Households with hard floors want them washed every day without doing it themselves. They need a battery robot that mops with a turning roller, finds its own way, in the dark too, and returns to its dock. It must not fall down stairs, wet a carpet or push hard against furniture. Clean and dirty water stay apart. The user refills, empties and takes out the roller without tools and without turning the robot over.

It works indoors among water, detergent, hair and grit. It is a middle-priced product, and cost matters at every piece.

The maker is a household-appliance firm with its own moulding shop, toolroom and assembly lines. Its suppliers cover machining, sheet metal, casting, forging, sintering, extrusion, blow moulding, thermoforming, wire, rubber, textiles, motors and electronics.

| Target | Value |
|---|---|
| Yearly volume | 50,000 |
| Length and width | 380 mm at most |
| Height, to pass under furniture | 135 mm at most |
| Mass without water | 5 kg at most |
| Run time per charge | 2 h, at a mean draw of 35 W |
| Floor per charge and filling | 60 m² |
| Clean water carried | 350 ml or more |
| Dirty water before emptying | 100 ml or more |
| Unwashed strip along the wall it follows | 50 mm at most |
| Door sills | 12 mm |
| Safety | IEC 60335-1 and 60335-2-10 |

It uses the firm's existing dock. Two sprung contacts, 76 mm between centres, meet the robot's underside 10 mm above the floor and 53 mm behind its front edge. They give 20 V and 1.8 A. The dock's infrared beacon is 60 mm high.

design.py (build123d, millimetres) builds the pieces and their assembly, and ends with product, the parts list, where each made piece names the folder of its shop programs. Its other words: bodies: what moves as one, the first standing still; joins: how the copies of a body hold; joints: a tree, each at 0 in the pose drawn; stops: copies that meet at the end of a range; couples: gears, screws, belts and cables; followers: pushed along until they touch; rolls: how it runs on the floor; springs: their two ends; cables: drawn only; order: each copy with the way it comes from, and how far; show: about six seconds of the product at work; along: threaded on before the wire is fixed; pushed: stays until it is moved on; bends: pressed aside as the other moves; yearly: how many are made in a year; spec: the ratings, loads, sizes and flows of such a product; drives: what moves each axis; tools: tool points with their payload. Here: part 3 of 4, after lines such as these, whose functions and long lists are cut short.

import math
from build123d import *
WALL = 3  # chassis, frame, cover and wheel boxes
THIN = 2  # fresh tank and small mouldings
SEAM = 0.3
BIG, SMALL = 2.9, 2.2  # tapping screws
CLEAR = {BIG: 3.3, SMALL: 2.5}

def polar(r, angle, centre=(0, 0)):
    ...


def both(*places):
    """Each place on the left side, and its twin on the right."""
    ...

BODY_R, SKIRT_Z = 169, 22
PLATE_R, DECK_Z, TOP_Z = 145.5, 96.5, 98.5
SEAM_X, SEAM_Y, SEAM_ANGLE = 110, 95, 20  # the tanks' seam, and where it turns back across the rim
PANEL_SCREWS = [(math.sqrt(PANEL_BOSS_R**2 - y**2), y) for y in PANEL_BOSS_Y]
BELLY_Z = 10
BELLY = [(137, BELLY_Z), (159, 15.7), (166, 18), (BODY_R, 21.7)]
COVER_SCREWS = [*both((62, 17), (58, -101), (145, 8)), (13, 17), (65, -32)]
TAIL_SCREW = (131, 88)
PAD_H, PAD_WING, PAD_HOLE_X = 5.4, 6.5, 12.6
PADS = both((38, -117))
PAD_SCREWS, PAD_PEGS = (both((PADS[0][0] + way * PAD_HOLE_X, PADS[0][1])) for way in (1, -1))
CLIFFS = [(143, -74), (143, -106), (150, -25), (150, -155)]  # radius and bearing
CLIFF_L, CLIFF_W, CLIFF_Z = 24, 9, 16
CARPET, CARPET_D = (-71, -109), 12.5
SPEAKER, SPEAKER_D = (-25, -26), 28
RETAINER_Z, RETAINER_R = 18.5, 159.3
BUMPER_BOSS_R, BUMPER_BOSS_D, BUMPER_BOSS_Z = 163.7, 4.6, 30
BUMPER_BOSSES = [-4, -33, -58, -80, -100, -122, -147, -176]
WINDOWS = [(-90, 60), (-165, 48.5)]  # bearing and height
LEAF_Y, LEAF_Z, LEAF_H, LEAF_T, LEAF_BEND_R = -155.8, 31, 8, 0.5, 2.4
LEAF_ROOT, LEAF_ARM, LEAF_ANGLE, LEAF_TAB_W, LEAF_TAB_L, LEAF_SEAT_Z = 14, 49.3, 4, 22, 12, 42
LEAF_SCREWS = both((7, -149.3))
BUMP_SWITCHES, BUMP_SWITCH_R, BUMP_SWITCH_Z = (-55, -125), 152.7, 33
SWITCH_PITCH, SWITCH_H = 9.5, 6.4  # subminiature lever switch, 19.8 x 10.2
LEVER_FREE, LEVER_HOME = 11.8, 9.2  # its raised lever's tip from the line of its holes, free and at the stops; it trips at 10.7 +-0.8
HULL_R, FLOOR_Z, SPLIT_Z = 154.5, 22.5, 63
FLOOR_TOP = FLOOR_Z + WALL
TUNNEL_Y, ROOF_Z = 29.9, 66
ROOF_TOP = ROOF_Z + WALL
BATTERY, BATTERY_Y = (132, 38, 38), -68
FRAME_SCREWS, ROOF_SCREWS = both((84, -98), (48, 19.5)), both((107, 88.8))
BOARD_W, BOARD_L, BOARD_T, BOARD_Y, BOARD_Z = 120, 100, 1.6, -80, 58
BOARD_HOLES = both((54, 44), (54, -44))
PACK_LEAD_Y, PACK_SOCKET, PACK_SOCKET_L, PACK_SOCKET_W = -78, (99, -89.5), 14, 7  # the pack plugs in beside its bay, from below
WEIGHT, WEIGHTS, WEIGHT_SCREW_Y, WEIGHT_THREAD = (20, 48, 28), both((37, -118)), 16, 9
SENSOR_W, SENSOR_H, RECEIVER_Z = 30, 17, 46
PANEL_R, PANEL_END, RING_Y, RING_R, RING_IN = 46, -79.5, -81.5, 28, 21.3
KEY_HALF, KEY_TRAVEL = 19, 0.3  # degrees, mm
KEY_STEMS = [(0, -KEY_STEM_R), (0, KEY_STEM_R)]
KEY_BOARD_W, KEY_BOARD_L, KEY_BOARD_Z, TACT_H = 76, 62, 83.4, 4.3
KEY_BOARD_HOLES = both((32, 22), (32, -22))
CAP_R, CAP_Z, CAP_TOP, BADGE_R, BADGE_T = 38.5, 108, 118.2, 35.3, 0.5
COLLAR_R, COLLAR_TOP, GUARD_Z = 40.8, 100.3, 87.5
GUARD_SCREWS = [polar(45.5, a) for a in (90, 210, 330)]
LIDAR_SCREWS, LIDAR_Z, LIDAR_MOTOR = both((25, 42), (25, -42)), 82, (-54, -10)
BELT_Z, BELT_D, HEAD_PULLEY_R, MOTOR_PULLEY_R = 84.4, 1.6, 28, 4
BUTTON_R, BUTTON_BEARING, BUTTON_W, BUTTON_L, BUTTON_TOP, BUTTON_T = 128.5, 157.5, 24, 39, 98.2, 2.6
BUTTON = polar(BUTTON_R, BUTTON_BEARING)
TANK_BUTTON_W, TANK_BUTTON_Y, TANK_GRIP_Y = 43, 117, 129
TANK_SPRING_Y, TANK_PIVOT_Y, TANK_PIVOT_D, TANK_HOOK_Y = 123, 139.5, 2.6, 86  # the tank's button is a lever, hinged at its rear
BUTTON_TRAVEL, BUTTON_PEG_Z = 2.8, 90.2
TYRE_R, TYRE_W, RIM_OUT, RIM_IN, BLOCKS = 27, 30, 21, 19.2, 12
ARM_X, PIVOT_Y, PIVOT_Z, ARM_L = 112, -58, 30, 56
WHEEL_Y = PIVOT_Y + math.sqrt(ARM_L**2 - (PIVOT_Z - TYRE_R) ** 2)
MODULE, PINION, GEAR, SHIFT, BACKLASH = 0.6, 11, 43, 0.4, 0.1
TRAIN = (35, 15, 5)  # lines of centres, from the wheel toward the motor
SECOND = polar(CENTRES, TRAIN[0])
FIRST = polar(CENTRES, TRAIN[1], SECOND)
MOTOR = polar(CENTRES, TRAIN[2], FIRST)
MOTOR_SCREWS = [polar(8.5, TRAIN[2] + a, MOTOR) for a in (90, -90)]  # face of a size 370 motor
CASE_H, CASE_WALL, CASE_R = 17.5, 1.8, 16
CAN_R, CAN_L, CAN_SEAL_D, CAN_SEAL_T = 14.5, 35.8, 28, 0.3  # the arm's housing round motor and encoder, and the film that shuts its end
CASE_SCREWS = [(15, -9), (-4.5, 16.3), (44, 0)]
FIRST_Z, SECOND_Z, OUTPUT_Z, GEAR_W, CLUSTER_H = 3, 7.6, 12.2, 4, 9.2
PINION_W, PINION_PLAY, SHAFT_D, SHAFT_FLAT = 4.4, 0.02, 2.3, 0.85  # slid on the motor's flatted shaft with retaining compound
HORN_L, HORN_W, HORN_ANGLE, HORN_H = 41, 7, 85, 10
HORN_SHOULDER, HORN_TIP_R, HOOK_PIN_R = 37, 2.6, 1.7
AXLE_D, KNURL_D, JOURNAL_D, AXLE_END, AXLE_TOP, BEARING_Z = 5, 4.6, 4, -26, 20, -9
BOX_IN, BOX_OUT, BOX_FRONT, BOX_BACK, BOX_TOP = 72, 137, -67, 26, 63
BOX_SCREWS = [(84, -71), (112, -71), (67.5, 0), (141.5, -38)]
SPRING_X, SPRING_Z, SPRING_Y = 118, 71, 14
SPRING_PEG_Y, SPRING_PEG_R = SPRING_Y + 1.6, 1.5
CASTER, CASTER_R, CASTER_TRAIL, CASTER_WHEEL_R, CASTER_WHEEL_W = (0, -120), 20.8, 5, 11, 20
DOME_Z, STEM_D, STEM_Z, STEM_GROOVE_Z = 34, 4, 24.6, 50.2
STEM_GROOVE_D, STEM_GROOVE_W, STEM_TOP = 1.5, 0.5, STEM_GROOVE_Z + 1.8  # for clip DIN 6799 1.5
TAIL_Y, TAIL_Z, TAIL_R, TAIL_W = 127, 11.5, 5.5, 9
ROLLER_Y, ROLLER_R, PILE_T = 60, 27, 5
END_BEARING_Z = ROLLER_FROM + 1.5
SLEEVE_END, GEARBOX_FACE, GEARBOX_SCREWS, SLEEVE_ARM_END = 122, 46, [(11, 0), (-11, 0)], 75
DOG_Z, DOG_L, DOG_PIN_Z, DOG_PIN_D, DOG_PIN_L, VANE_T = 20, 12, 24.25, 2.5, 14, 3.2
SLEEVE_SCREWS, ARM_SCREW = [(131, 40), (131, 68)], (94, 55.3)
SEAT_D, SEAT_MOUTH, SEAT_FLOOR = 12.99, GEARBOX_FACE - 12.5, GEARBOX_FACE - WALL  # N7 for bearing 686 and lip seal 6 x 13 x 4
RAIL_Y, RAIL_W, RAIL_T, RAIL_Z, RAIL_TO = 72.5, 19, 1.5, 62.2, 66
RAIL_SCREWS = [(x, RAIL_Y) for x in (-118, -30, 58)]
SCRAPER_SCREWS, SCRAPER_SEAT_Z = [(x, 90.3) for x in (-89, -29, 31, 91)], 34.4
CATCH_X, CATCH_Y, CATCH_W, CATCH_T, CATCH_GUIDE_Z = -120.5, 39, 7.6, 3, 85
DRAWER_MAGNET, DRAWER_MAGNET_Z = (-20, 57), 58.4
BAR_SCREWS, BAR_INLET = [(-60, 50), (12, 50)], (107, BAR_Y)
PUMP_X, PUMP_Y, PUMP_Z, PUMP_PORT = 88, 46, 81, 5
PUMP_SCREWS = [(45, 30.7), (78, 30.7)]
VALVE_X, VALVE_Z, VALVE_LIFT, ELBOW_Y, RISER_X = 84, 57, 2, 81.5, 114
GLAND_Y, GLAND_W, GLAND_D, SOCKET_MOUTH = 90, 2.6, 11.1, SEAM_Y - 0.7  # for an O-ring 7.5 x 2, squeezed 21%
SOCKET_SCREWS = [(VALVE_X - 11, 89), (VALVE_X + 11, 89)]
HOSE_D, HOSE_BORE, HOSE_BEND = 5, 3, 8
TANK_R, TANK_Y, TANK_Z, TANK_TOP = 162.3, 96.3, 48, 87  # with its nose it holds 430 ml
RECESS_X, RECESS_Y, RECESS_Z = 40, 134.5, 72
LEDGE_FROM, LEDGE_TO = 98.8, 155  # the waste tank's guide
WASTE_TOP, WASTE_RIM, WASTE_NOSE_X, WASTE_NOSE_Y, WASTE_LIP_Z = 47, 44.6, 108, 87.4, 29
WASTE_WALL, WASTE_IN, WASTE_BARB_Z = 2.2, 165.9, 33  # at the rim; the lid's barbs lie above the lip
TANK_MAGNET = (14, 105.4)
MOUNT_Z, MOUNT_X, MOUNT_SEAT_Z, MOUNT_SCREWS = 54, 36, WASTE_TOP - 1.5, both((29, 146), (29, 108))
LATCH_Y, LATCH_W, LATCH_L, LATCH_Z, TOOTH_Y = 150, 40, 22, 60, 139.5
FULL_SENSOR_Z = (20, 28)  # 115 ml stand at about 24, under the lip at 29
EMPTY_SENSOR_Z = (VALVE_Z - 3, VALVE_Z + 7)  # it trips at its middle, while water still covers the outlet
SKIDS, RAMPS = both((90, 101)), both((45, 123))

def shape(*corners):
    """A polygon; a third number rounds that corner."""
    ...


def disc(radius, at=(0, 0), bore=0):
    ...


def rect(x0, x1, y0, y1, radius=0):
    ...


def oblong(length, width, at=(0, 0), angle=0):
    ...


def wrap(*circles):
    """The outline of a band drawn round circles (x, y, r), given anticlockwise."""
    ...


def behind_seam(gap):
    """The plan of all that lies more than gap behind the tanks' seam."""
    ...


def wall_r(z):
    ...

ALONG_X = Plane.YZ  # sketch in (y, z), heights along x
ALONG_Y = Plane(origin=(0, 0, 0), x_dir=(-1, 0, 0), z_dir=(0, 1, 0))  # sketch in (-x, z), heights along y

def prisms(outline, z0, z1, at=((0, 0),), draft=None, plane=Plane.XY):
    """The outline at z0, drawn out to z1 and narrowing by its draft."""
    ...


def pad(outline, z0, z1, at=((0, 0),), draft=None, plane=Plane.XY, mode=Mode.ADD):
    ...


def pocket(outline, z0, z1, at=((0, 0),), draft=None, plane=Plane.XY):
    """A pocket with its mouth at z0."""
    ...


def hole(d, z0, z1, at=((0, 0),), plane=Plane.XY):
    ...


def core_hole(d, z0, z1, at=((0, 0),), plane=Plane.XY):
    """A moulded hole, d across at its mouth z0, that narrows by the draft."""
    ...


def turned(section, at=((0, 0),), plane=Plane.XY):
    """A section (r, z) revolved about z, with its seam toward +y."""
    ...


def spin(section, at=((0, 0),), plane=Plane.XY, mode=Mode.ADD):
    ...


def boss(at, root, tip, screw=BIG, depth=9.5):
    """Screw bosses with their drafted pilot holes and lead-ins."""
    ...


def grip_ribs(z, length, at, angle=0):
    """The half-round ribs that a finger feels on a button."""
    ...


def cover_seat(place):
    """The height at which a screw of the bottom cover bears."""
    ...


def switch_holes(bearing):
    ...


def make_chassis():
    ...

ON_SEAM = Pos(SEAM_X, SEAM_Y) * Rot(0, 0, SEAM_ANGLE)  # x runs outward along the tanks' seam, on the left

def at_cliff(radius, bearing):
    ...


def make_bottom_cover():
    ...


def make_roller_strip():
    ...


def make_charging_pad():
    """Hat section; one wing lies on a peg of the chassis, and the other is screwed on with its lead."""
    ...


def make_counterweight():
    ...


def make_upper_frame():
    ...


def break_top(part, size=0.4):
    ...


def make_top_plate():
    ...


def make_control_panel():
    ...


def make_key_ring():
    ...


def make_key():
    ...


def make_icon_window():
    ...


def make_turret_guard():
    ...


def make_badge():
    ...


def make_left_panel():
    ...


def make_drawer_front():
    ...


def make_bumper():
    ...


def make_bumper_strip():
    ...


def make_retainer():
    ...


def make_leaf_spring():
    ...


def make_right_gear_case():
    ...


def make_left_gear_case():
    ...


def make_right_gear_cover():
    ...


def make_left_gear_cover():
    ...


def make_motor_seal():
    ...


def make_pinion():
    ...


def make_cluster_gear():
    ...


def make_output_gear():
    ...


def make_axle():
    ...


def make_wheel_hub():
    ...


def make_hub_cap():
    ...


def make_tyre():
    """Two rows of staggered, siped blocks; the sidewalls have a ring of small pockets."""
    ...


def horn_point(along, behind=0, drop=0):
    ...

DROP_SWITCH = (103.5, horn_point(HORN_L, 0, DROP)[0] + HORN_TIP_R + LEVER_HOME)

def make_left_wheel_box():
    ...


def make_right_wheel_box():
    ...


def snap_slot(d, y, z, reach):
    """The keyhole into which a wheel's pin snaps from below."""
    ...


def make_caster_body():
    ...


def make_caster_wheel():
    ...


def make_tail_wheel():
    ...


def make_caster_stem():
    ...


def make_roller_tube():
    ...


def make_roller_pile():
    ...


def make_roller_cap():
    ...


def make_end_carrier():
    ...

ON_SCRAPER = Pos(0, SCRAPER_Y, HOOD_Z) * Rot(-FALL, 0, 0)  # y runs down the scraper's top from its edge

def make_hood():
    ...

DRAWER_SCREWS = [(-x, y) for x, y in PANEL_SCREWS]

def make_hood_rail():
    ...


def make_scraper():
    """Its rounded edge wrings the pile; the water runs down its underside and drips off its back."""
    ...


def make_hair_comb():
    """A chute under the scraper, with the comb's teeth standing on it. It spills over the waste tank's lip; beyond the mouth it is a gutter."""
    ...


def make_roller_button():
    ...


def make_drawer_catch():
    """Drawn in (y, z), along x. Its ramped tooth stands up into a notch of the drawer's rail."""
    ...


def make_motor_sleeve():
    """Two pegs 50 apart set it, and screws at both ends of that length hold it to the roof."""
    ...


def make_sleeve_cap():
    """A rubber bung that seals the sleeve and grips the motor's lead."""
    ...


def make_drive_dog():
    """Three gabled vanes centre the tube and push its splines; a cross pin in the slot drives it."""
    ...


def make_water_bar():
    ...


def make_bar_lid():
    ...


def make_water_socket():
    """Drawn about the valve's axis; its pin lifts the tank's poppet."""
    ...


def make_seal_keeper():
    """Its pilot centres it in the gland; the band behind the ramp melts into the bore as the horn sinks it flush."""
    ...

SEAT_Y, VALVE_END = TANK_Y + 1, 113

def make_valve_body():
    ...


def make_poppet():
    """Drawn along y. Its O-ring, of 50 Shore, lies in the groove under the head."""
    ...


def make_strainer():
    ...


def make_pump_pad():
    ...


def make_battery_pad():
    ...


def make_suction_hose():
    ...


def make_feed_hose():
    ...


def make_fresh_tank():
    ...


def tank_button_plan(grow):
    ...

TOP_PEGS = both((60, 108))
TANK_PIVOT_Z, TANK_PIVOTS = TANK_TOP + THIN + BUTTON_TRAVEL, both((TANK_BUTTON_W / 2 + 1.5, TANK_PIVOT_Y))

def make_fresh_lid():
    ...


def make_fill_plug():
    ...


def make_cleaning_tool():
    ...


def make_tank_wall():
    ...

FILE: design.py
def make_tank_top():
    with BuildPart() as plate:
        pad((disc(PLATE_R) & rect(-108.5, 108.5, SEAM_Y + SEAM / 2, 200)) - tank_button_plan(SEAM + 0.05), DECK_Z, TOP_Z)
        break_top(plate)
        pad(disc(1.5), DECK_Z, DECK_Z - 3, TOP_PEGS)
        pad(rect(-0.8, 0.8, -1.1, 1.1), DECK_Z, TANK_PIVOT_Z + TANK_PIVOT_D / 2 + 0.05, TANK_PIVOTS)  # shut the forks
    return plate.part


def make_tank_button():
    top, foot, hook = BUTTON_TOP, TANK_PIVOT_Z, TANK_HOOK_Y
    under = DECK_Z - WALL - 0.2
    with BuildPart() as button:
        pad(tank_button_plan(0), foot, top)
        pocket(tank_button_plan(-1.8), foot, top - 2.4)
        pocket(oblong(35, 19, (0, TANK_GRIP_Y)), top, top - 0.6, draft=60)
        grip_ribs(top - 0.6, 23, [(0, TANK_GRIP_Y - 3.2), (0, TANK_GRIP_Y + 3.2)])
        # trunnions, spring peg, and the ribbed tongue with its ramped hook; the ribs stop under the black top
        for x, y in TANK_PIVOTS:
            pad(disc(TANK_PIVOT_D / 2, (y, foot)), x - math.copysign(3, x), x + math.copysign(1.2, x), draft=0, plane=ALONG_X)
        pad(disc(2, (0, TANK_SPRING_Y)), top - 2.4, top - 3.6)
        pad(rect(-6, 6, hook, TANK_BUTTON_Y + 1), foot, under)
        pad(rect(-0.7, 0.7, SEAM_Y + 0.6, TANK_BUTTON_Y + 1), under, DECK_Z, both((5.1, 0)), 1)
        pad(shape((hook, under), (hook + 5, under), (hook + 5, under + 2.4), (hook + 3.8, under + 2.4)), -5.8, 5.8, draft=0, plane=ALONG_X)
    return button.part


# ---------------------------------------------------------------- waste tank

WASTE_SPLIT = BELLY[-1][1]


def waste_plan(inset):
    return behind_seam(SEAM + inset) + rect(inset - WASTE_NOSE_X, WASTE_NOSE_X - inset, WASTE_NOSE_Y + inset, SEAM_Y + 10)


def waste_shell(inset):
    return turned(shape((0, WASTE_SPLIT), (BODY_R - inset, WASTE_SPLIT), (wall_r(WASTE_TOP) - inset, WASTE_TOP - inset, 1), (0, WASTE_TOP - inset)))[0]

def waste_outside(z0, z1):
    """The tank's upright walls between two heights, with the thumb's dent."""
    thumb = shape((-RECESS_X, WASTE_TOP + 1), (2 - RECESS_X, 25, 18), (RECESS_X - 2, 25, 18), (RECESS_X, WASTE_TOP + 1))
    dent = prisms(thumb, 155, 175, draft=0, plane=ALONG_Y)[0] - waste_shell(0.5) - prisms(disc(166), WASTE_TOP - 1, WASTE_TOP + 2)[0]
    return (waste_shell(0) & prisms(behind_seam(SEAM), WASTE_SPLIT, WASTE_TOP)[0] & prisms(disc(175), z0, z1, draft=0)[0]) - dent


def waste_inside(inset):
    return disc(WASTE_IN - inset) & behind_seam(SEAM + WASTE_WALL + inset)


def waste_clips(grow):
    """Strips of the plan in which the lid's four clips lie: two behind, two in front."""
    return [rect(side * (x - 3.5 - grow), side * (x + 3.5 + grow), y0, y1) for x, y0, y1 in ((60, 145, 175), (117.5, 90, 107)) for side in (1, -1)]


def clip_seats():
    """Pockets in the rear wall and windows in the front wall."""
    z0, z1, strips = WASTE_BARB_Z - 2.8, WASTE_BARB_Z + 0.5, waste_clips(0.4)
    return [prisms(plan, z0, z1, draft=0)[0] for plan in (*(strip & disc(WASTE_IN + 0.7) for strip in strips[:2]), *strips[2:])]


def make_waste_tray():
    """One tub from floor to rim, with no seam under water."""
    inside = BELLY_Z + WALL
    dish = turned(shape((0, BELLY_Z), *BELLY, (0, WASTE_SPLIT)))[0]
    room = turned(shape((0, inside), (BELLY[0][0], inside), (BELLY[1][0], BELLY[1][1] + WALL), (164.3, 20.5), (WASTE_IN - 0.25, WASTE_SPLIT),
        (WASTE_IN, WASTE_RIM), (0, WASTE_RIM)))[0]
    grip = lambda grow: rect(-32 - grow, 32 + grow, 138 - grow, 158 + grow, 9 + grow)
    ramp = lambda grow: rect(-6.5 - grow, 6.5 + grow, -17 - grow, 17 + grow, 1.5 + grow)
    bay = lambda grow: rect(-TAIL_W / 2 - grow, TAIL_W / 2 + grow, TAIL_Y - TAIL_R - grow, TAIL_Y + TAIL_R + grow, 1)
    with BuildPart() as tray:
        add(dish & prisms(waste_plan(0), WASTE_SPLIT, BELLY_Z)[0])
        add(waste_outside(WASTE_SPLIT, WASTE_RIM))
        pad(rect(-WASTE_NOSE_X, WASTE_NOSE_X, WASTE_NOSE_Y, SEAM_Y + 2), WASTE_SPLIT, WASTE_LIP_Z)  # the mouth's lip, under the comb's chute
        add(room & prisms(waste_plan(WASTE_WALL), WASTE_RIM, BELLY_Z)[0], mode=Mode.SUBTRACT)
        add(clip_seats(), mode=Mode.SUBTRACT)
        add(prisms(grip(THIN), BELLY_Z, 19.5)[0] & dish)
        pocket(grip(0), BELLY_Z - 1, 17.5)
        pad(oblong(36, 2.4), 17.5, 16.5, [(0, 145), (0, 151)])
        add([solid & dish for solid in prisms(ramp(THIN), BELLY_Z, 16, RAMPS)])
        pocket(ramp(0), BELLY_Z - 1, 14, RAMPS)
        pad(oblong(15.8, 10.8), BELLY_Z + 2, 6.8, SKIDS, 25)
        pocket(oblong(10, 5), inside + 2, 9.2, SKIDS, 10)
        pad(bay(2.4), inside, TAIL_Z + TAIL_R + 2.7)
        pad(oblong(22, 7, (0, TAIL_Y)), inside, TAIL_Z + 3.3)
        pad(oblong(27, 16, (0, TAIL_Y)), BELLY_Z, TAIL_Z - 3, draft=20)
        pocket(bay(0.5), TAIL_Z - 4, TAIL_Z + TAIL_R + 0.7)
        snap_slot(3, TAIL_Y, TAIL_Z, 8.2)
    return tray.part


def make_waste_lid():
    """It clips into the tub, and comes off for cleaning."""
    z, mouth = WASTE_BARB_Z, WASTE_NOSE_X - WASTE_WALL - 0.3
    arms = prisms(waste_inside(0.25) - waste_inside(1.85), WASTE_RIM, z - 2.6)[0]
    barbs = prisms(waste_inside(-0.5), z, z - 2.6, draft=20)[0] + prisms(waste_inside(-0.5), z, z + 0.8, draft=50)[0] - prisms(waste_inside(1.2), z - 3, z + 1, draft=0)[0]
    runner = shape((LEDGE_FROM, WASTE_TOP), (LEDGE_FROM + 4, TANK_Z - 0.15), (LEDGE_TO - 5, TANK_Z - 0.15), (LEDGE_TO - 1, WASTE_TOP))
    with BuildPart() as lid:
        add(waste_outside(WASTE_RIM, WASTE_TOP))
        pad(rect(-mouth, mouth, SEAM_Y + 0.7, SEAM_Y + 2.5), WASTE_RIM, 36.5)  # splash apron over the mouth
        add([(arms + barbs) & prisms(strip, WASTE_RIM, z - 3)[0] for strip in waste_clips(0)])
        hole(CLEAR[SMALL], WASTE_RIM, WASTE_TOP, MOUNT_SCREWS)
        hole(4.8, WASTE_RIM, MOUNT_SEAT_Z, MOUNT_SCREWS)
        pad(disc(2, (0, LATCH_Y)), WASTE_TOP, WASTE_TOP + 3)
        for x, _ in both((RECESS_X + 4, 0)):  # ramped runners under the fresh tank keep it level
            pad(runner, x - 1, x + 1, draft=0, plane=ALONG_X)
    return lid.part


def latch_plan(grow):
    return oblong(LATCH_W + 2 * grow, LATCH_L + 2 * grow, (0, LATCH_Y)) + rect(-6 - grow, 6 + grow, TOOTH_Y - 4 - grow, LATCH_Y)


MOUNT_UNDER = TANK_Z + 3.15


def make_latch_mount():
    front, wing = LEDGE_FROM + 0.4, RECESS_X - 0.6
    plan = lambda x, inset: rect(-x, x, front + inset, 200, 3 - inset) & disc(166.5 - inset)
    with BuildPart() as mount:
        pad(plan(wing, 0), MOUNT_UNDER, MOUNT_Z)  # its wings run on the ledges over their whole length
        pocket(shape((front, MOUNT_Z), (front, MOUNT_Z - 1.2), (front + 3, MOUNT_Z)), -RECESS_X, RECESS_X, draft=0, plane=ALONG_X)
        pad(disc(5.8, TANK_MAGNET), MOUNT_UNDER, WASTE_TOP)
        core_hole(8.3, WASTE_TOP, WASTE_TOP + 3.1, [TANK_MAGNET])
        pad(plan(MOUNT_X, 0) - plan(MOUNT_X - THIN, THIN), MOUNT_UNDER, WASTE_TOP)
        boss(MOUNT_SCREWS, MOUNT_UNDER, WASTE_TOP, SMALL, 5.6)
        pocket(latch_plan(0.25), MOUNT_UNDER, MOUNT_Z)
        chevron = shape((-3, 0), (0, 2.4), (3, 0), (3, 1.4), (0, 3.8), (-3, 1.4))
        pocket(chevron, MOUNT_Z, MOUNT_Z - 0.4, both((29, 152), (29, 155)))
    return mount.part


def make_waste_latch():
    foot = WASTE_TOP + BUTTON_TRAVEL
    with BuildPart() as latch:
        pad(oblong(LATCH_W, LATCH_L, (0, LATCH_Y)), foot, LATCH_Z)
        fillet(latch.faces().sort_by(Axis.Z)[-1].edges(), 2)
        pad(oblong(LATCH_W + 4, LATCH_L + 3, (0, LATCH_Y)), foot, MOUNT_UNDER)
        pad(rect(-6, 6, TOOTH_Y - 4, TOOTH_Y), foot, LATCH_Z + 3.2)
        pocket(shape((TOOTH_Y - 4.1, LATCH_Z + 0.3), (TOOTH_Y - 1, LATCH_Z + 3.3), (TOOTH_Y - 4.1, LATCH_Z + 3.3)), -7, 7, draft=0, plane=ALONG_X)
        pocket(oblong(LATCH_W - 4, LATCH_L - 4, (0, LATCH_Y)) + rect(-4, 4, TOOTH_Y - 2, LATCH_Y), foot, LATCH_Z - THIN)
        pad(disc(2, (0, LATCH_Y)), LATCH_Z - THIN, LATCH_Z - 5)
        grip_ribs(LATCH_Z, 22, [(0, LATCH_Y - 3), (0, LATCH_Y + 3)])
    return latch.part


# ---------------------------------------------------------------- springs and boards

SPRING_FROM, SPRING_TO = horn_point(HORN_L, -HOOK_PIN_R), SPRING_PEG_Y + SPRING_PEG_R  # the wheel spring's hooks bear on the far sides of pin and peg
# wire, outside diameter, active coils, free length, fitted length
SPRINGS = {
    "wheel": (0.9, 7, 37, 51.5, SPRING_TO - SPRING_FROM[0]),  # inside its hooks; wound open, with no initial tension
    "roller button": (0.5, 5.4, 16, 35, BUTTON_TOP - BUTTON_T - ROOF_TOP),
    "tank button": (0.45, 5.4, 4, 9, BUTTON_TOP - 2.4 - TANK_TOP - THIN),
    "waste latch": (0.45, 5.4, 6, 14.5, LATCH_Z - THIN - WASTE_TOP),
    "valve": (0.5, 4.7, 9, 16, VALVE_END - SEAT_Y - VALVE_LIFT - 3),
}


def coil(name):
    wire, outside, _, _, fitted = SPRINGS[name]
    with BuildPart() as spring:
        pad(disc(outside / 2, bore=outside / 2 - wire), 0, fitted, draft=0)
    return spring.part


def make_wheel_spring():
    return coil("wheel")


def make_roller_button_spring():
    return coil("roller button")


def make_tank_button_spring():
    return coil("tank button")


def make_waste_latch_spring():
    return coil("waste latch")


def make_valve_spring():
    return coil("valve")


BOARD_CORNER = 3
# The main board's plugs: place on the board, turn and number of pins.
PLUGS = {
    "battery": ((54, 10), 90, 4),
    "left wheel": ((54, 29), 90, 7),
    "left loom": ((54, -10), 90, 5),
    "plus pad": ((54, -28), 90, 2),
    "right wheel": ((-54, 29), 90, 7),
    "right loom": ((-54, -5), 90, 8),  # one pin more than the wheel plug beside it, so that the two can't be swapped
    "minus pad": ((-54, -28), 90, 2),
    "roller": ((43.5, 44), 0, 4),
    "pump": ((29, 44), 0, 2),
    "level": ((18, 44), 0, 4),
    "speaker": ((-22, 44), 0, 2),
    "lidar": ((-37, 44), 0, 5),
    "keys": ((36, -44), 0, 9),
    "dock": ((-32, -44), 0, 3),
    "waste": ((6, 44), 0, 3),
    "drawer": ((-7, 44), 0, 3),
}
KEY_PLUG = (31, 0)


def board(width, length, holes, screw):
    with BuildPart() as laminate:
        pad(rect(-width / 2, width / 2, -length / 2, length / 2, BOARD_CORNER), 0, BOARD_T)
        hole(screw + 0.3, 0, BOARD_T, holes)
    return laminate.part


def make_main_board():
    return board(BOARD_W, BOARD_L, BOARD_HOLES, BIG)


def make_key_board():
    return board(KEY_BOARD_W, KEY_BOARD_L, KEY_BOARD_HOLES, SMALL)


# ---------------------------------------------------------------- bought parts, drawn to their outside sizes


def make_screw(d, length, pointed=True):
    """A pan head screw with a cross recess."""
    head, high = {BIG: (5.5, 2.4), SMALL: (4.2, 1.8), 3: (5.6, 2.4), 2.5: (5, 2.1)}[d]
    tip = [(0.1 * d, -length), (d / 2, 0.8 * d - length)] if pointed else [(0.4 * d, -length), (d / 2, 0.12 * d - length)]
    with BuildPart() as screw:
        spin(shape((0, -length), *tip, (d / 2, 0), (head / 2, 0), (head / 2, high * 0.55), (head * 0.32, high), (0, high)))
        pocket(rect(-d / 2, d / 2, -0.3, 0.3) + rect(-0.3, 0.3, -d / 2, d / 2), high, high * 0.4)
    return screw.part


def make_dowel(d, length):
    end = d / 10
    with BuildPart() as dowel:
        spin(shape((0, 0), (d / 2 - end, 0), (d / 2, end), (d / 2, length - end), (d / 2 - end, length), (0, length)))
    return dowel.part


def make_ring(bore, outside, width):
    with BuildPart() as ring:
        pad(disc(outside / 2, bore=bore / 2), 0, width, draft=0)
    return ring.part


def make_o_ring(bore, cord):
    with BuildPart() as ring:
        Torus((bore + cord) / 2, cord / 2)
    return ring.part


def make_e_clip(groove, outside, thickness):
    with BuildPart() as clip:
        pad(disc(outside / 2, bore=groove / 2) - rect(0, outside, -0.42 * groove, 0.42 * groove), 0, thickness)
    return clip.part


def make_wheel_motor():
    """Size 370 can with its Hall encoder; the face is at z = 0."""
    with BuildPart() as motor:
        spin(shape((0, -35.6), (11, -35.6), (11, -30.8), (12.2, -30.8, 0.6), (12.2, 0, 0.6), (3.2, 0), (3.2, 1.6), (SHAFT_D / 2 + 0.03, 1.6), (SHAFT_D / 2 + 0.03, -28), (0, -28)))
        pad(rect(-6, 6, 8, 13.5), -35.6, -31, draft=0)
        hole(3, 0, -3.6, [(0, 8.5), (0, -8.5)])
    return motor.part


def make_wheel_rotor():
    with BuildPart() as rotor:
        pad(disc(SHAFT_D / 2), -27.9, FIRST_Z + GEAR_W + 0.3, draft=0)
        pocket(rect(-2, 2, SHAFT_FLAT, 2), FIRST_Z - 0.1, FIRST_Z + GEAR_W + 0.3, draft=0)
    return rotor.part


def make_roller_motor():
    """28 mm planetary gearbox and its motor; the face is at z = 0."""
    with BuildPart() as motor:
        spin(shape((3.03, 0), (14, 0), (14, 27), (13, 27), (13, 28), (13.8, 28), (13.8, 68, 1), (5, 68), (5, 71), (0, 71), (0, 10), (3.03, 10)))
        hole(2.5, 0, 6, GEARBOX_SCREWS)
    return motor.part


def make_heat_pad():
    """Wrapped round the motor's can, and squeezed in the sleeve's tapered bore."""
    with BuildPart() as wrapping:
        spin(shape((13.8, 28), (14.75, 28), (15.15, 67), (13.8, 67)))
    return wrapping.part


def make_roller_shaft():
    """The lip seal goes on over its chamfered end, with a fitting sleeve over groove and cross hole."""
    dog = DOG_Z - GEARBOX_FACE
    with BuildPart() as shaft:
        spin(shape((0, dog - 2.5), (2.4, dog - 2.5), (3, dog - 1.2), (3, 9.9), (0, 9.9)))
        hole(DOG_PIN_D - 0.01, -4, 4, [(0, DOG_PIN_Z - GEARBOX_FACE)], ALONG_X)
        pocket(disc(4, bore=2), dog - 0.8, dog - 0.05)  # for clip DIN 6799 4
    return shaft.part


def make_pump():
    ports = [(PUMP_Y + way * PUMP_PORT, PUMP_Z) for way in (1, -1)]
    with BuildPart() as pump:
        pad(rect(PUMP_Y - 11, PUMP_Y + 11, PUMP_Z - 11, PUMP_Z + 11, 2), PUMP_X - 22, PUMP_X, draft=0, plane=ALONG_X)
        pad(disc(10, (PUMP_Y, PUMP_Z)), PUMP_X - 52, PUMP_X - 22, draft=0, plane=ALONG_X)
        pad(oblong(14, 7, angle=90), PUMP_Z - 3, PUMP_Z - 1, [(x, y + 3.5) for x, y in PUMP_SCREWS])
        pad(disc(HOSE_BORE / 2 + 0.2), PUMP_X, PUMP_X + 7, ports, 0, ALONG_X)
        hole(2, PUMP_X - 10, PUMP_X + 7, ports, ALONG_X)
        pocket(oblong(2 * PUMP_PORT + 3, 3, (PUMP_Y, PUMP_Z)), PUMP_X - 12, PUMP_X - 9, plane=ALONG_X)
        hole(CLEAR[BIG], PUMP_Z - 3, PUMP_Z - 1, PUMP_SCREWS)
    return pump.part


def make_battery():
    length, width, height = BATTERY
    with BuildPart() as pack:
        pad(rect(-width / 2, width / 2, 0, height, 9), -length / 2, length / 2, draft=0, plane=ALONG_X)
    return pack.part


def make_battery_socket():
    """It snaps into the floor from below; the pack's plug is drawn in it."""
    body = lambda grow: rect(-PACK_SOCKET_L / 2 - grow, PACK_SOCKET_L / 2 + grow, -PACK_SOCKET_W / 2 - grow, PACK_SOCKET_W / 2 + grow)
    end = PACK_SOCKET_L / 2
    with BuildPart() as socket:
        pad(body(0), 0, 14, draft=0)
        pad(body(1.2), 0, -1.2)
        for side in (1, -1):
            pad(shape((side * end, WALL + 0.05), (side * (end + 0.6), WALL + 0.05), (side * end, WALL + 4)), -2, 2, draft=0, plane=ALONG_Y)
        pocket(rect(-0.45, 0.45, -4, 4), 0, 12, both((end - 1.25, 0)), 0)
    return socket.part


def make_magnet(d):
    with BuildPart() as magnet:
        pad(disc(d / 2), 0, 3)
    return magnet.part


def make_hall_switch():
    with BuildPart() as switch:
        pad(rect(-5, 5, -3.5, 3.5), 0, 2)
    return switch.part


def make_lidar_base():
    with BuildPart() as base:
        pad(wrap((0, 0, 34), (*LIDAR_MOTOR, 12.5)), LIDAR_Z - 2, LIDAR_Z)
        for x, y in LIDAR_SCREWS:
            pad(oblong(24, 8, (x * 0.836, y * 0.836), math.degrees(math.atan2(y, x))), LIDAR_Z - 2, LIDAR_Z)
        pad(disc(31), LIDAR_Z - 6, LIDAR_Z - 2, draft=0)  # link board and power coil
        pad(disc(12.5, bore=9), LIDAR_Z, LIDAR_Z + 8, draft=0)  # hub of the head's bearing
        pad(disc(12.2, LIDAR_MOTOR), LIDAR_Z - 14, LIDAR_Z - 2, draft=0)
        hole(2.06, LIDAR_Z - 8, LIDAR_Z, [LIDAR_MOTOR])
        hole(CLEAR[BIG], LIDAR_Z - 2, LIDAR_Z, LIDAR_SCREWS)
    return base.part


def make_lidar_head():
    foot, r = LIDAR_Z + 0.1, HEAD_PULLEY_R - BELT_D / 2
    with BuildPart() as head:
        spin(shape((12.55, foot), (r + 1, foot), (r + 1, BELT_Z - 0.9), (r, BELT_Z - 0.9), (r, BELT_Z + 0.9), (r + 1, BELT_Z + 0.9), (r + 1, 88), (32, 88),
            (31.5, 113, 2), (0, 113), (0, LIDAR_Z + 8.2), (12.55, LIDAR_Z + 8.2)))
        hole(7, -33, -25, [(-11, 104), (11, 104)], ALONG_Y)  # laser and line camera
    return head.part


def make_lidar_pulley():
    r = MOTOR_PULLEY_R - BELT_D / 2
    with BuildPart() as pulley:
        spin(shape((0, LIDAR_Z - 7.9), (1, LIDAR_Z - 7.9), (1, BELT_Z - 1.8), (r + 1, BELT_Z - 1.8), (r + 1, BELT_Z - 0.9), (r, BELT_Z - 0.9), (r, BELT_Z + 0.9),
            (r + 1, BELT_Z + 0.9), (r + 1, BELT_Z + 1.8), (0, BELT_Z + 1.8)))
    return pulley.part


def make_lidar_belt():
    run = lambda grow: wrap((0, 0, HEAD_PULLEY_R + grow), (*LIDAR_MOTOR, MOTOR_PULLEY_R + grow))
    with BuildPart() as belt:
        pad(run(BELT_D / 2) - run(-BELT_D / 2), BELT_Z - BELT_D / 2, BELT_Z + BELT_D / 2)
    return belt.part


def make_switch_body():
    with BuildPart() as switch:
        pad(rect(-9.9, 9.9, -2.9, 7.3), 0, SWITCH_H, draft=0)
        hole(2.4, 0, SWITCH_H, both((SWITCH_PITCH / 2, 0)))
        pocket(rect(-8.3, -8, 3.3, 7.3), 1.4, 5, draft=0)  # holds the lever's root
    return switch.part


def make_switch_lever():
    with BuildPart() as lever:
        pad(shape((-8.3, 3.3), (-8, 3.3), (-8, 7.5), (10, LEVER_FREE - 0.3), (10, LEVER_FREE), (-8.3, 7.8)), 1.4, 5, draft=0)
    return lever.part


def make_tact_switch():
    with BuildPart() as switch:
        pad(rect(-3, 3, -3, 3), 0, 3.5, draft=0)
        hole(3.6, 3.5, 2)
    return switch.part


def make_tact_plunger():
    with BuildPart() as plunger:
        pad(disc(1.75), 2 + KEY_TRAVEL, TACT_H, draft=0)
    return plunger.part


def make_cliff_sensor():
    with BuildPart() as sensor:
        pad(rect(-CLIFF_L / 2, CLIFF_L / 2, -CLIFF_W / 2, CLIFF_W / 2, 1.2), CLIFF_Z, FLOOR_Z, draft=0)
        pad(disc(2.3), CLIFF_Z, CLIFF_Z - 1, both((5, 0)))
    return sensor.part


def make_carpet_sensor():
    with BuildPart() as sensor:
        pad(disc(CARPET_D / 2), BELLY_Z + WALL, FLOOR_Z, draft=0)
    return sensor.part


def make_speaker():
    with BuildPart() as speaker:
        spin(shape((0, 2), (SPEAKER_D / 2 - 2, 0), (SPEAKER_D / 2, 0), (SPEAKER_D / 2, 3.5), (8, 6), (8, 10), (0, 10)))
    return speaker.part


def wall_eye(width, foot, top, z, mask_w, mask_foot):
    """A sensor that slides down into a notch of the chassis wall, behind its dark mask; it looks along +x."""
    across = lambda w: rect(0, 200, -w / 2, w / 2)
    with BuildPart() as sensor:
        pad(disc(HULL_R + 1.8, bore=HULL_R - 6) & across(width), foot, top, draft=0)
        pad(disc(HULL_R - WALL - 0.4, bore=HULL_R - 6) & across(width + 4), foot, SPLIT_Z, draft=0)
        pad(disc(HULL_R + 1.8, bore=HULL_R + 0.1) & across(mask_w), mask_foot, SPLIT_Z, draft=0)
        hole(6, HULL_R - 1, HULL_R + 3, both((7, z)), ALONG_X)
    return sensor.part


def make_dock_receiver():
    return wall_eye(SENSOR_W, RECEIVER_Z, WINDOWS[0][1] + SENSOR_H / 2, WINDOWS[0][1], 50, LEAF_SEAT_Z + 1)


def make_wall_sensor():
    return wall_eye(SENSOR_W - 4, WINDOWS[1][1] - SENSOR_H / 2, SPLIT_Z, WINDOWS[1][1], 56, 28)


def make_waste_sensor():
    with BuildPart() as sensor:
        pad(ON_SEAM * rect(8, 18, -3.38, -0.8), *FULL_SENSOR_Z, draft=0)
    return sensor.part


def make_level_sensor():
    with BuildPart() as sensor:
        pad(rect(45, 65, SEAM_Y - 5, SEAM_Y - WALL + 0.02), *EMPTY_SENSOR_Z, draft=0)
    return sensor.part


# ---------------------------------------------------------------- places

SIDES = (1, -1)  # left, right
HOME = Location()
ROLLER = Pos(0, ROLLER_Y, ROLLER_R) * ALONG_X.location
VALVE = Pos(VALVE_X, 0, VALVE_Z) * ALONG_Y.location
OVER = Rot(180, 0, 0)


def on_arm(side, place=(0, 0), z=0, turn=None):
    """A place on a wheel arm; the left arm mirrors the right."""
    forward = Vector(0, PIVOT_Y - WHEEL_Y, PIVOT_Z - TYRE_R)
    frame = Plane(origin=(side * ARM_X, WHEEL_Y, TYRE_R), x_dir=forward * -side, z_dir=(side, 0, 0)).location
    return frame * Pos(-side * place[0], place[1], z) * Rot(0, 0, 0 if turn is None else turn if side < 0 else 180 - turn)


def meshed(turn, line):
    """The turn of a pinion that meshes, along that line, with a gear at that turn."""
    return line + 180 + 180 / PINION - (turn - line) * GEAR / PINION


SECOND_TURN = meshed(0, TRAIN[0])
FIRST_TURN = meshed(SECOND_TURN, TRAIN[1])
PINION_TURN = meshed(FIRST_TURN, TRAIN[2])
CASTER_AXLE = (CASTER[0], CASTER[1] + CASTER_TRAIL, CASTER_WHEEL_R)
KEY_SWITCH_Z = KEY_BOARD_Z + BOARD_T
DRAWER_SWITCH = (DRAWER_MAGNET[0], DRAWER_MAGNET[1] - 2.5)


def downward(screw, places, z):
    return [Pos(x, y, z) * screw for x, y in places]


def upward(screw, places, z):
    return [Pos(x, y, z) * OVER * screw for x, y in places]


if __name__ == "__main__":
    big, small, small_long = make_screw(BIG, 9.5), make_screw(SMALL, 6.5), make_screw(SMALL, 13)
    weight, motor_seal, hall_switch = make_counterweight(), make_motor_seal(), make_hall_switch()
    motor_screw, gearbox_screw = make_screw(3, 5, False), make_screw(2.5, 8, False)
    gear_pin, pivot_pin = make_dowel(2, 16), make_dowel(4, BOX_OUT - BOX_IN)
    wheel_motor, wheel_rotor, pinion, cluster, output_gear = make_wheel_motor(), make_wheel_rotor(), make_pinion(), make_cluster_gear(), make_output_gear()
    axle, hub, hub_cap, tyre, clip_4 = make_axle(), make_wheel_hub(), make_hub_cap(), make_tyre(), make_e_clip(4, 9, 0.7)
    inner_685, outer_685, inner_686, outer_686 = make_ring(5, 6.9, 5), make_ring(7, 11, 5), make_ring(6, 8.2, 5), make_ring(8.3, 13, 5)
    wheel_spring, cliff_sensor, contact = make_wheel_spring(), make_cliff_sensor(), make_charging_pad()
    switch, lever = make_switch_body(), make_switch_lever()
    key, tact, plunger = make_key(), make_tact_switch(), make_tact_plunger()
    lying = (HOME, Pos(0, 0, SWITCH_H) * Rot(0, 180, 0))  # both levers point toward the front
    bumper_switches = [Pos(*polar(BUMP_SWITCH_R, b), BUMP_SWITCH_Z) * Rot(0, 0, b - 90) * lie for b, lie in zip(BUMP_SWITCHES, lying)]
    drop_switches = [Pos(*DROP_SWITCH, BOX_TOP + SWITCH_H) * OVER, Pos(-DROP_SWITCH[0], DROP_SWITCH[1], BOX_TOP) * Rot(0, 0, 180)]
    roller_bearings = [ROLLER * Pos(0, 0, z) for z in (SEAT_FLOOR - 5, END_BEARING_Z)]
    assembly = Compound(children=[
        HOME * make_chassis(),  # Chassis-1
        HOME * make_bottom_cover(),  # Bottom cover-1
        HOME * make_roller_strip(),  # Roller strip-1
        HOME * make_upper_frame(),  # Upper frame-1
        HOME * make_top_plate(),  # Top plate-1
        HOME * make_control_panel(),  # Control panel-1
        HOME * make_left_panel(),  # Left panel-1
        HOME * make_turret_guard(),  # Turret guard-1
        Pos(0, 0, CAP_TOP - BADGE_T) * make_badge(),  # Badge-1
        Pos(0, RING_Y) * make_key_ring(),  # Key ring-1
        Pos(0, RING_Y) * make_icon_window(),  # Icon window-1
        *[Pos(0, RING_Y) * Rot(0, 0, turn) * key for turn in (0, 180)],  # Key
        *[Pos(x, y, BELLY_Z) * contact for x, y in PADS],  # Charging pad
        *upward(small, PAD_SCREWS, BELLY_Z + PAD_H),  # Pad screw
        *[Pos(x, y, FLOOR_TOP) * weight for x, y in WEIGHTS],  # Counterweight
        *upward(make_screw(3, 10, False), [(x, y + WEIGHT_SCREW_Y) for x, y in WEIGHTS], FLOOR_Z),  # Weight screw
        *[Pos(*place, cover_seat(place)) * OVER * big for place in [*COVER_SCREWS, TAIL_SCREW]],  # Cover screw
        *upward(big, FRAME_SCREWS, SPLIT_Z - WALL),  # Frame screw

        *upward(big, ROOF_SCREWS, ROOF_Z),  # Roof screw
        *upward(big, PANEL_SCREWS, ROOF_Z),  # Panel screw
        *upward(small, GUARD_SCREWS, GUARD_Z),  # Guard screw
        # bumper
        HOME * make_bumper(),  # Bumper-1
        HOME * make_bumper_strip(),  # Bumper strip-1
        HOME * make_retainer(),  # Retainer-1
        *upward(small, [polar(BUMPER_BOSS_R, b) for b in BUMPER_BOSSES], RETAINER_Z + 1.8),  # Retainer screw
        HOME * make_leaf_spring(),  # Leaf spring-1
        *downward(big, LEAF_SCREWS, LEAF_SEAT_Z + LEAF_T),  # Leaf screw
        *[place * switch for place in bumper_switches],  # Bumper switch
        *[place * lever for place in bumper_switches],  # Bumper switch lever
        *downward(small_long, [p for b in BUMP_SWITCHES for p in switch_holes(b)], BUMP_SWITCH_Z + SWITCH_H),  # Bumper switch screw
        # wheel modules, left then right
        HOME * make_left_wheel_box(),  # Left wheel box-1
        HOME * make_right_wheel_box(),  # Right wheel box-1
        on_arm(1) * make_left_gear_case(),  # Left gear case-1
        on_arm(-1) * make_right_gear_case(),  # Right gear case-1
        on_arm(1) * make_left_gear_cover(),  # Left gear cover-1
        on_arm(-1) * make_right_gear_cover(),  # Right gear cover-1
        *[on_arm(s, p, CASE_H + THIN) * small for s in SIDES for p in CASE_SCREWS],  # Gear cover screw
        *[on_arm(s, MOTOR) * Rot(0, 0, -s * TRAIN[2]) * wheel_motor for s in SIDES],  # Wheel motor
        *[on_arm(s, MOTOR, 0, PINION_TURN) * wheel_rotor for s in SIDES],  # Wheel rotor
        *[on_arm(s, MOTOR, -CAN_L - CAN_SEAL_T) * motor_seal for s in SIDES],  # Motor seal
        *[on_arm(s, p, THIN) * motor_screw for s in SIDES for p in MOTOR_SCREWS],  # Motor screw
        *[on_arm(s, MOTOR, FIRST_Z - 0.1, PINION_TURN) * pinion for s in SIDES],  # Pinion
        *[on_arm(s, p, z) * gear_pin for s in SIDES for p, z in ((FIRST, 0), (SECOND, 2.6))],  # Gear pin
        *[on_arm(s, p, z, turn) * cluster for s in SIDES for p, z, turn in ((FIRST, FIRST_Z, FIRST_TURN), (SECOND, SECOND_Z, SECOND_TURN))],  # Cluster gear
        *[on_arm(s, z=OUTPUT_Z, turn=0) * output_gear for s in SIDES],  # Output gear
        *[on_arm(s, turn=0) * axle for s in SIDES],  # Axle
        *[on_arm(s, z=BEARING_Z) * inner_685 for s in SIDES],  # Axle bearing inner
        *[on_arm(s, z=BEARING_Z) * outer_685 for s in SIDES],  # Axle bearing outer
        *[on_arm(s, turn=0) * hub for s in SIDES],  # Wheel hub
        *[on_arm(s, turn=0) * tyre for s in SIDES],  # Tyre
        *[on_arm(s) * hub_cap for s in SIDES],  # Hub cap
        *[Pos(s * BOX_IN, PIVOT_Y, PIVOT_Z) * Rot(0, 90 * s, 0) * pivot_pin for s in SIDES],  # Pivot pin
        *[Pos(s * SPRING_X, SPRING_FROM[0], SPRING_Z) * Rot(-90, 0, 0) * wheel_spring for s in SIDES],  # Wheel spring
        *[place * switch for place in drop_switches],  # Drop switch
        *[place * lever for place in drop_switches],  # Drop switch lever
        *downward(small_long, [(s * DROP_SWITCH[0] + way * SWITCH_PITCH / 2, DROP_SWITCH[1]) for s in SIDES for way in SIDES], BOX_TOP + SWITCH_H),  # Drop switch screw
        *upward(big, both(*BOX_SCREWS), FLOOR_Z - THIN),  # Box screw
        # caster
        Pos(*CASTER) * make_caster_body(),  # Caster body-1
        Pos(*CASTER) * make_caster_stem(),  # Caster stem-1
        Pos(*CASTER, STEM_GROOVE_Z + 0.02) * make_e_clip(STEM_GROOVE_D, 4, 0.4),  # Stem clip-1
        Pos(*CASTER_AXLE) * Rot(0, 90, 0) * make_caster_wheel(),  # Caster wheel-1
        Pos(*CASTER_AXLE) * Rot(0, 90, 0) * Pos(0, 0, -14) * make_dowel(3, 28),  # Caster pin-1
        # roller drive
        ROLLER * make_motor_sleeve(),  # Motor sleeve-1
        ROLLER * make_sleeve_cap(),  # Sleeve cap-1
        ROLLER * Pos(0, 0, GEARBOX_FACE) * make_roller_motor(),  # Roller motor-1
        ROLLER * Pos(0, 0, GEARBOX_FACE) * make_roller_shaft(),  # Roller shaft-1
        ROLLER * Pos(0, 0, GEARBOX_FACE) * make_heat_pad(),  # Heat pad-1
        *[ROLLER * screw for screw in upward(gearbox_screw, GEARBOX_SCREWS, GEARBOX_FACE - WALL)],  # Gearbox screw
        *[place * inner_686 for place in roller_bearings],  # Roller bearing inner
        *[place * outer_686 for place in roller_bearings],  # Roller bearing outer
        ROLLER * Pos(0, 0, SEAT_MOUTH) * make_ring(5.8, 13.1, 4),  # Lip seal-1
        ROLLER * Pos(-DOG_PIN_L / 2, 0, DOG_PIN_Z) * Rot(0, 90, 0) * make_dowel(DOG_PIN_D, DOG_PIN_L),  # Dog pin-1
        ROLLER * make_drive_dog(),  # Drive dog-1
        ROLLER * Pos(0, 0, DOG_Z - 0.78) * clip_4,  # Dog clip-1
        *upward(big, SLEEVE_SCREWS, ROOF_Z - 3),  # Sleeve screw
        Pos(*ARM_SCREW, ROOF_TOP) * big,  # Arm screw-1
        # drawer
        HOME * make_drawer_front(),  # Drawer front-1
        HOME * make_hood(),  # Hood-1
        HOME * make_hood_rail(),  # Hood rail-1
        *downward(small, RAIL_SCREWS, RAIL_Z + RAIL_T),  # Rail screw
        ROLLER * make_end_carrier(),  # End carrier-1
        *upward(make_screw(BIG, 13), DRAWER_SCREWS, RAIL_Z - 3),  # Carrier screw
        Pos(*DRAWER_MAGNET, DRAWER_MAGNET_Z) * make_magnet(5),  # Drawer magnet-1
        ON_SCRAPER * make_scraper(),  # Scraper-1
        HOME * make_hair_comb(),  # Hair comb-1
        *upward(make_screw(SMALL, 9.5), SCRAPER_SCREWS, SCRAPER_SEAT_Z),  # Scraper screw
        ROLLER * make_roller_tube(),  # Roller tube-1
        ROLLER * make_roller_pile(),  # Roller pile-1
        ROLLER * make_roller_cap(),  # Roller cap-1
        ROLLER * Pos(0, 0, END_BEARING_Z + 5) * make_ring(3.2, 7, 0.5),  # Stub washer-1
        ROLLER * Pos(0, 0, END_BEARING_Z + 5.5) * big,  # Stub screw-1
        HOME * make_roller_button(),  # Roller button-1
        Pos(CATCH_X, 0) * ALONG_X.location * make_drawer_catch(),  # Drawer catch-1
        Pos(*BUTTON, ROOF_TOP) * make_roller_button_spring(),  # Roller button spring-1
        # water
        HOME * make_water_bar(),  # Water bar-1
        HOME * make_bar_lid(),  # Bar lid-1
        *upward(big, BAR_SCREWS, ROOF_Z - 3),  # Bar screw
        Pos(VALVE_X, 0, VALVE_Z) * make_water_socket(),  # Water socket-1
        VALVE * Pos(0, 0, GLAND_Y + GLAND_W / 2) * make_o_ring(7.5, 2),  # Socket seal-1
        VALVE * make_seal_keeper(),  # Seal keeper-1
        *upward(big, SOCKET_SCREWS, VALVE_Z - 1),  # Socket screw
        HOME * make_pump(),  # Pump-1
        Pos(PUMP_X - 11, PUMP_Y, ROOF_TOP) * make_pump_pad(),  # Pump pad-1
        *downward(big, PUMP_SCREWS, PUMP_Z - 1),  # Pump screw
        HOME * make_suction_hose(),  # Suction hose-1
        HOME * make_feed_hose(),  # Feed hose-1
        # fresh tank
        HOME * make_fresh_tank(),  # Fresh tank-1
        HOME * make_fresh_lid(),  # Fresh lid-1
        HOME * make_tank_wall(),  # Tank wall-1
        HOME * make_tank_top(),  # Tank top-1
        HOME * make_tank_button(),  # Tank button-1
        Pos(0, TANK_SPRING_Y, TANK_TOP + THIN) * make_tank_button_spring(),  # Tank button spring-1
        HOME * make_fill_plug(),  # Fill plug-1
        HOME * make_cleaning_tool(),  # Cleaning tool-1
        VALVE * make_valve_body(),  # Valve body-1
        Pos(VALVE_X, 0, VALVE_Z) * make_poppet(),  # Poppet-1
        VALVE * Pos(0, 0, SEAT_Y + VALVE_LIFT + 0.75) * make_o_ring(2.5, 1.5),  # Poppet seal-1
        VALVE * Pos(0, 0, SEAT_Y + VALVE_LIFT + 3) * make_valve_spring(),  # Valve spring-1
        VALVE * make_strainer(),  # Strainer-1
        # waste tank
        HOME * make_waste_tray(),  # Waste tray-1
        HOME * make_waste_lid(),  # Waste lid-1
        HOME * make_latch_mount(),  # Latch mount-1
        HOME * make_waste_latch(),  # Waste latch-1
        Pos(0, LATCH_Y, WASTE_TOP) * make_waste_latch_spring(),  # Waste latch spring-1
        *upward(small, MOUNT_SCREWS, MOUNT_SEAT_Z),  # Mount screw
        Pos(*TANK_MAGNET, WASTE_TOP) * make_magnet(8),  # Tank magnet-1
        Pos(0, TAIL_Y, TAIL_Z) * Rot(0, 90, 0) * make_tail_wheel(),  # Tail wheel-1
        Pos(-8, TAIL_Y, TAIL_Z) * Rot(0, 90, 0) * make_dowel(3, 16),  # Tail pin-1
        # electrics
        Pos(0, BATTERY_Y, BELLY_Z + WALL) * make_battery(),  # Battery-1
        Pos(0, BATTERY_Y, BELLY_Z + WALL + BATTERY[2] - 0.5) * make_battery_pad(),  # Battery pad-1
        Pos(*PACK_SOCKET, FLOOR_Z) * make_battery_socket(),  # Battery socket-1
        Pos(0, BOARD_Y, BOARD_Z) * make_main_board(),  # Main board-1
        *downward(big, [(x, BOARD_Y + y) for x, y in BOARD_HOLES], BOARD_Z + BOARD_T),  # Board screw
        Pos(0, RING_Y, KEY_BOARD_Z) * make_key_board(),  # Key board-1
        *upward(small, [(x, RING_Y + y) for x, y in KEY_BOARD_HOLES], KEY_BOARD_Z),  # Key board screw
        *[Pos(x, RING_Y + y, KEY_SWITCH_Z) * tact for x, y in KEY_STEMS],  # Key switch
        *[Pos(x, RING_Y + y, KEY_SWITCH_Z) * plunger for x, y in KEY_STEMS],  # Key plunger
        HOME * make_lidar_base(),  # Lidar base-1
        HOME * make_lidar_head(),  # Lidar head-1
        Pos(*LIDAR_MOTOR) * make_lidar_pulley(),  # Lidar pulley-1
        HOME * make_lidar_belt(),  # Lidar belt-1
        *upward(big, LIDAR_SCREWS, LIDAR_Z - 2),  # Lidar screw
        *[at_cliff(*place) * cliff_sensor for place in CLIFFS],  # Cliff sensor
        Pos(*CARPET) * make_carpet_sensor(),  # Carpet sensor-1
        Rot(0, 0, WINDOWS[0][0]) * make_dock_receiver(),  # Dock receiver-1
        Rot(0, 0, WINDOWS[1][0]) * make_wall_sensor(),  # Wall sensor-1
        HOME * make_level_sensor(),  # Level sensor-1
        HOME * make_waste_sensor(),  # Waste sensor-1
        Pos(*DRAWER_SWITCH, ROOF_TOP) * hall_switch,  # Hall switch-1
        Pos(TANK_MAGNET[0], SEAM_Y - WALL + 0.1, TANK_Z + 4) * Rot(90, 0, 0) * hall_switch,  # Hall switch-2
        Pos(*SPEAKER, FLOOR_TOP) * make_speaker(),  # Speaker-1
    ])


# ---------------------------------------------------------------- product

WHITE, BLACK, GREY, YELLOW = "#eeeef1 plastic", "#232325 plastic", "#8f9093 plastic", "#ffe000 plastic"
SMOKED, POM = "#7c7d80 plastic", "acetal (POM)"  # the waste tank is smoked, frosted and translucent
X, Y, Z, DOWN = [1, 0, 0], [0, 1, 0], [0, 0, 1], [0, 0, -1]

MADE = [
    ("PC-ABS V0", WHITE, "Chassis, Bottom cover, Upper frame"),
    ("PC-ABS", WHITE, "Left panel, Drawer front, Bumper, Retainer, Tank wall, Caster body"),
    ("PC-ABS", "#161617 plastic", "Turret guard"),
    ("PC-ABS", GREY, "Hood"),
    ("ABS", WHITE, "Water bar, Bar lid, Wheel hub, Hub cap"),
    ("ABS", BLACK, "Latch mount, Cleaning tool"),
    ("ABS", YELLOW, "Key ring, Key"),
    ("ABS", GREY, "Roller tube"),
    ("PC", BLACK, "Top plate, Control panel, Tank top, Tank button, Roller button, Drawer catch, Icon window"),
    ("PC", "clear", "Fresh tank, Fresh lid, Valve body, Strainer"),
    ("PC", SMOKED, "Waste tray, Waste lid"),
    ("PA6-GF30", WHITE, "Left wheel box, Right wheel box, Left gear case, Right gear case, Left gear cover, Right gear cover, End carrier"),
    ("zinc", "black paint", "Motor sleeve"),
    ("mild steel S235", "zinc steel", "Counterweight"),
    ("PET", WHITE, "Motor seal"),
    ("PA6", BLACK, "Caster wheel"),
    (POM, WHITE, "Cluster gear, Output gear, Drive dog, Poppet, Water socket, Seal keeper"),
    (POM, GREY, "Waste latch, Roller cap"),
    (POM, BLACK, "Tail wheel, Hair comb"),
    ("TPE", "#1c1c1d plastic", "Bumper strip, Roller strip"),
    ("rubber NR", "black rubber", "Tyre"),
    ("rubber EPDM", "black rubber", "Pump pad, Sleeve cap"),
    ("foam", "dark grey foam", "Battery pad"),
    ("silicone", "black rubber", "Fill plug"),
    ("fabric", "white fabric", "Roller pile"),
    ("aluminium 5052-H32", "aluminium", "Badge"),
    ("brass C260", "nickel", "Charging pad"),
    ("brass C360", "brass", "Pinion"),
    ("stainless steel 304", "stainless steel", "Axle, Caster stem, Scraper, Wheel spring, Roller button spring, Tank button spring, Waste latch spring, Valve spring"),
    ("stainless steel 304", "white paint", "Hood rail"),
    ("stainless spring steel 301", "stainless steel", "Leaf spring"),
    ("FR4", "green", "Main board, Key board"),
]
STANDARD = [
    ("TAPPING 2.9x9.5", "Frame screw, Leaf screw, Pump screw, Board screw, Lidar screw, Arm screw"),
    ("TAPPING 2.2x6.5", "Guard screw, Gear cover screw, Key board screw"),
    ("TAPPING 2.2x13", "Bumper switch screw, Drop switch screw"),
    ("ISO7045 M3x5", "Motor screw"),
    ("ISO7045 M3x10", "Weight screw"),
    ("ISO2338 2x16", "Gear pin"),
    ("DIN6799 1.5", "Stem clip"),
    ("MAGNET 5x3", "Drawer magnet"),
    ("MAGNET 8x3", "Tank magnet"),
    ("ORING 7.5x2", "Socket seal"),
    ("ORING 2.5x1.5", "Poppet seal"),
]
# All that wash water or spray reaches is stainless; the bearings have rubber seals.
STAINLESS = [
    ("TAPPING 2.9x9.5 A2", "Cover screw, Roof screw, Panel screw, Box screw, Sleeve screw, Bar screw, Socket screw, Stub screw"),
    ("TAPPING 2.9x13 A2", "Carrier screw"),
    ("TAPPING 2.2x6.5 A2", "Retainer screw, Rail screw, Mount screw, Pad screw"),
    ("TAPPING 2.2x9.5 A2", "Scraper screw"),
    ("ISO7045 M2.5x8 A2", "Gearbox screw"),
    ("ISO2338 4x65", "Pivot pin"),
    ("ISO2338 3x28", "Caster pin"),
    ("ISO2338 3x16", "Tail pin"),
    ("ISO2338 2.5x14", "Dog pin"),
    ("DIN6799 4", "Dog clip"),
    ("ISO7089 M3", "Stub washer"),
    ("BEARING 685", "Axle bearing inner, Axle bearing outer"),
    ("BEARING 686", "Roller bearing inner, Roller bearing outer"),
]
WHEEL_MOTOR = "DC motor 370, 12 V 3 W, 6400 rpm, with Hall encoder"
ROLLER_MOTOR = "planetary gear motor 28 mm, 14.4 V 20 W, 27:1, 300 rpm, with a 10k thermistor on its can"
LIDAR = "360 degree lidar unit with belt motor, 5 V 1.5 W"
TACT, LEVER = "tact switch 6 x 6 x 4.3, 24 V 50 mA", "subminiature microswitch with raised lever, 30 V 0.1 A"


def unit(name, material, finish, grams, **more):
    return {"bought": name, "material": material, "finish": finish, "grams": grams, **more}


def tapped(d, pitch, places, depth):
    return [{"male": False, "d": d, "pitch": pitch, "from": [x, y, 0], "to": [x, y, depth]} for x, y in places]


pieces = {name: {"folder": name.lower().replace(" ", "_"), "material": material, "finish": finish} for material, finish, names in MADE for name in names.split(", ")}
pieces |= {name: {"bought": size} for size, names in STANDARD for name in names.split(", ")}
pieces |= {name: {"bought": size, "material": "stainless steel 304", "finish": "stainless steel"} for size, names in STAINLESS for name in names.split(", ")}
pieces |= {
    "Wheel motor": unit(WHEEL_MOTOR, "steel", "zinc steel", 59, threads=tapped(3, 0.5, [(0, 8.5), (0, -8.5)], -3.6)),
    "Wheel rotor": unit(WHEEL_MOTOR, "steel", "steel", 1.1),
    "Roller motor": unit(ROLLER_MOTOR, "steel", "zinc steel", 207, threads=tapped(2.5, 0.45, GEARBOX_SCREWS, 6)),
    "Roller shaft": unit(ROLLER_MOTOR, "stainless steel 304", "stainless steel", 8),
    "Heat pad": unit("soft silicone thermal pad 3 W/mK, 1.5 x 39 x 88, with a slip film on one side", "silicone", "grey rubber", 11),
    "Lip seal": unit("radial shaft seal 6 x 13 x 4", "rubber NBR", "black rubber", 1),
    "Pump": unit("diaphragm water pump 12 V 2 W, 60 ml/min, pulsed, with a sprung anti-siphon outlet valve, 5 kPa", "PP", "white plastic", 60),
    "Suction hose": unit("silicone hose 3 x 5", "silicone", "clear", 2, tube=HOSE_D),
    "Feed hose": unit("silicone hose 3 x 5", "silicone", "clear", 1, tube=HOSE_D),
    "Battery": unit("Li-ion battery pack 4S2P 18650, 14.4 V 5200 mAh, with protection, thermistor, lead and keyed plug", "PVC", "blue plastic", 400),
    "Battery socket": unit("snap-in panel socket, 3 poles, keyed, 30 V 7 A", "PA6", WHITE, 2),
    "Lidar base": unit(LIDAR, "ABS", BLACK, 120),
    "Lidar head": unit(LIDAR, "ABS", "#0c0c0d plastic", 65),
    "Lidar pulley": unit(LIDAR, POM, WHITE, 0.4),
    "Lidar belt": unit(LIDAR, "rubber", "black rubber", 1),
    "Key switch": unit(TACT, "PA6", BLACK, 0.3),
    "Key plunger": unit(TACT, "PA6", BLACK, 0.05),
    **{f"{use} switch": unit(LEVER, "PBT-GF30", BLACK, 1.8) for use in ("Bumper", "Drop")},
    **{f"{use} switch lever": unit(LEVER, "stainless spring steel 301", "stainless steel", 0.2, flexible=True) for use in ("Bumper", "Drop")},
    "Cliff sensor": unit("infrared drop sensor 3.3 V 20 mA", "PC", BLACK, 4),
    "Carpet sensor": unit("ultrasonic carpet sensor 300 kHz, 3.3 V 10 mA", "ABS", GREY, 4),
    "Dock receiver": unit("infrared dock receiver 3.3 V 5 mA", "PC", "#0c0c0d plastic", 8),
    "Wall sensor": unit("infrared wall distance sensor 3.3 V 20 mA", "PC", "#0c0c0d plastic", 8),
    "Level sensor": unit("capacitive tank level sensor 20 x 10, 3.3 V 2 mA", "ABS", BLACK, 2),
    "Waste sensor": unit("capacitive tank level sensor 10 x 8, 3.3 V 2 mA", "ABS", BLACK, 1),
    "Hall switch": unit("potted omnipolar Hall switch, trips at 2 mT, 3.3 V 0.01 mA", "ABS", BLACK, 0.5),
    "Speaker": unit("speaker 28 mm, 8 ohm 1 W", "steel", BLACK, 15),
}
pieces["Leaf spring"]["flexible"] = True


def one(*names):
    return [f"{name}-1" for name in names]


def many(name, count, first=1):
    return [f"{name}-{k}" for k in range(first, first + count)]


def put(copies, way=None, travel=40, **more):
    return {"put": copies, **({"from": way, "travel": travel} if way else {}), **more}


def group(name, *steps):
    return {"group": name, "steps": list(steps)}


def joint(name, kind, on, at, axis, **more):
    return {"name": name, "type": kind, "on": on, "moves": name, "at": list(at), "axis": axis, **more}
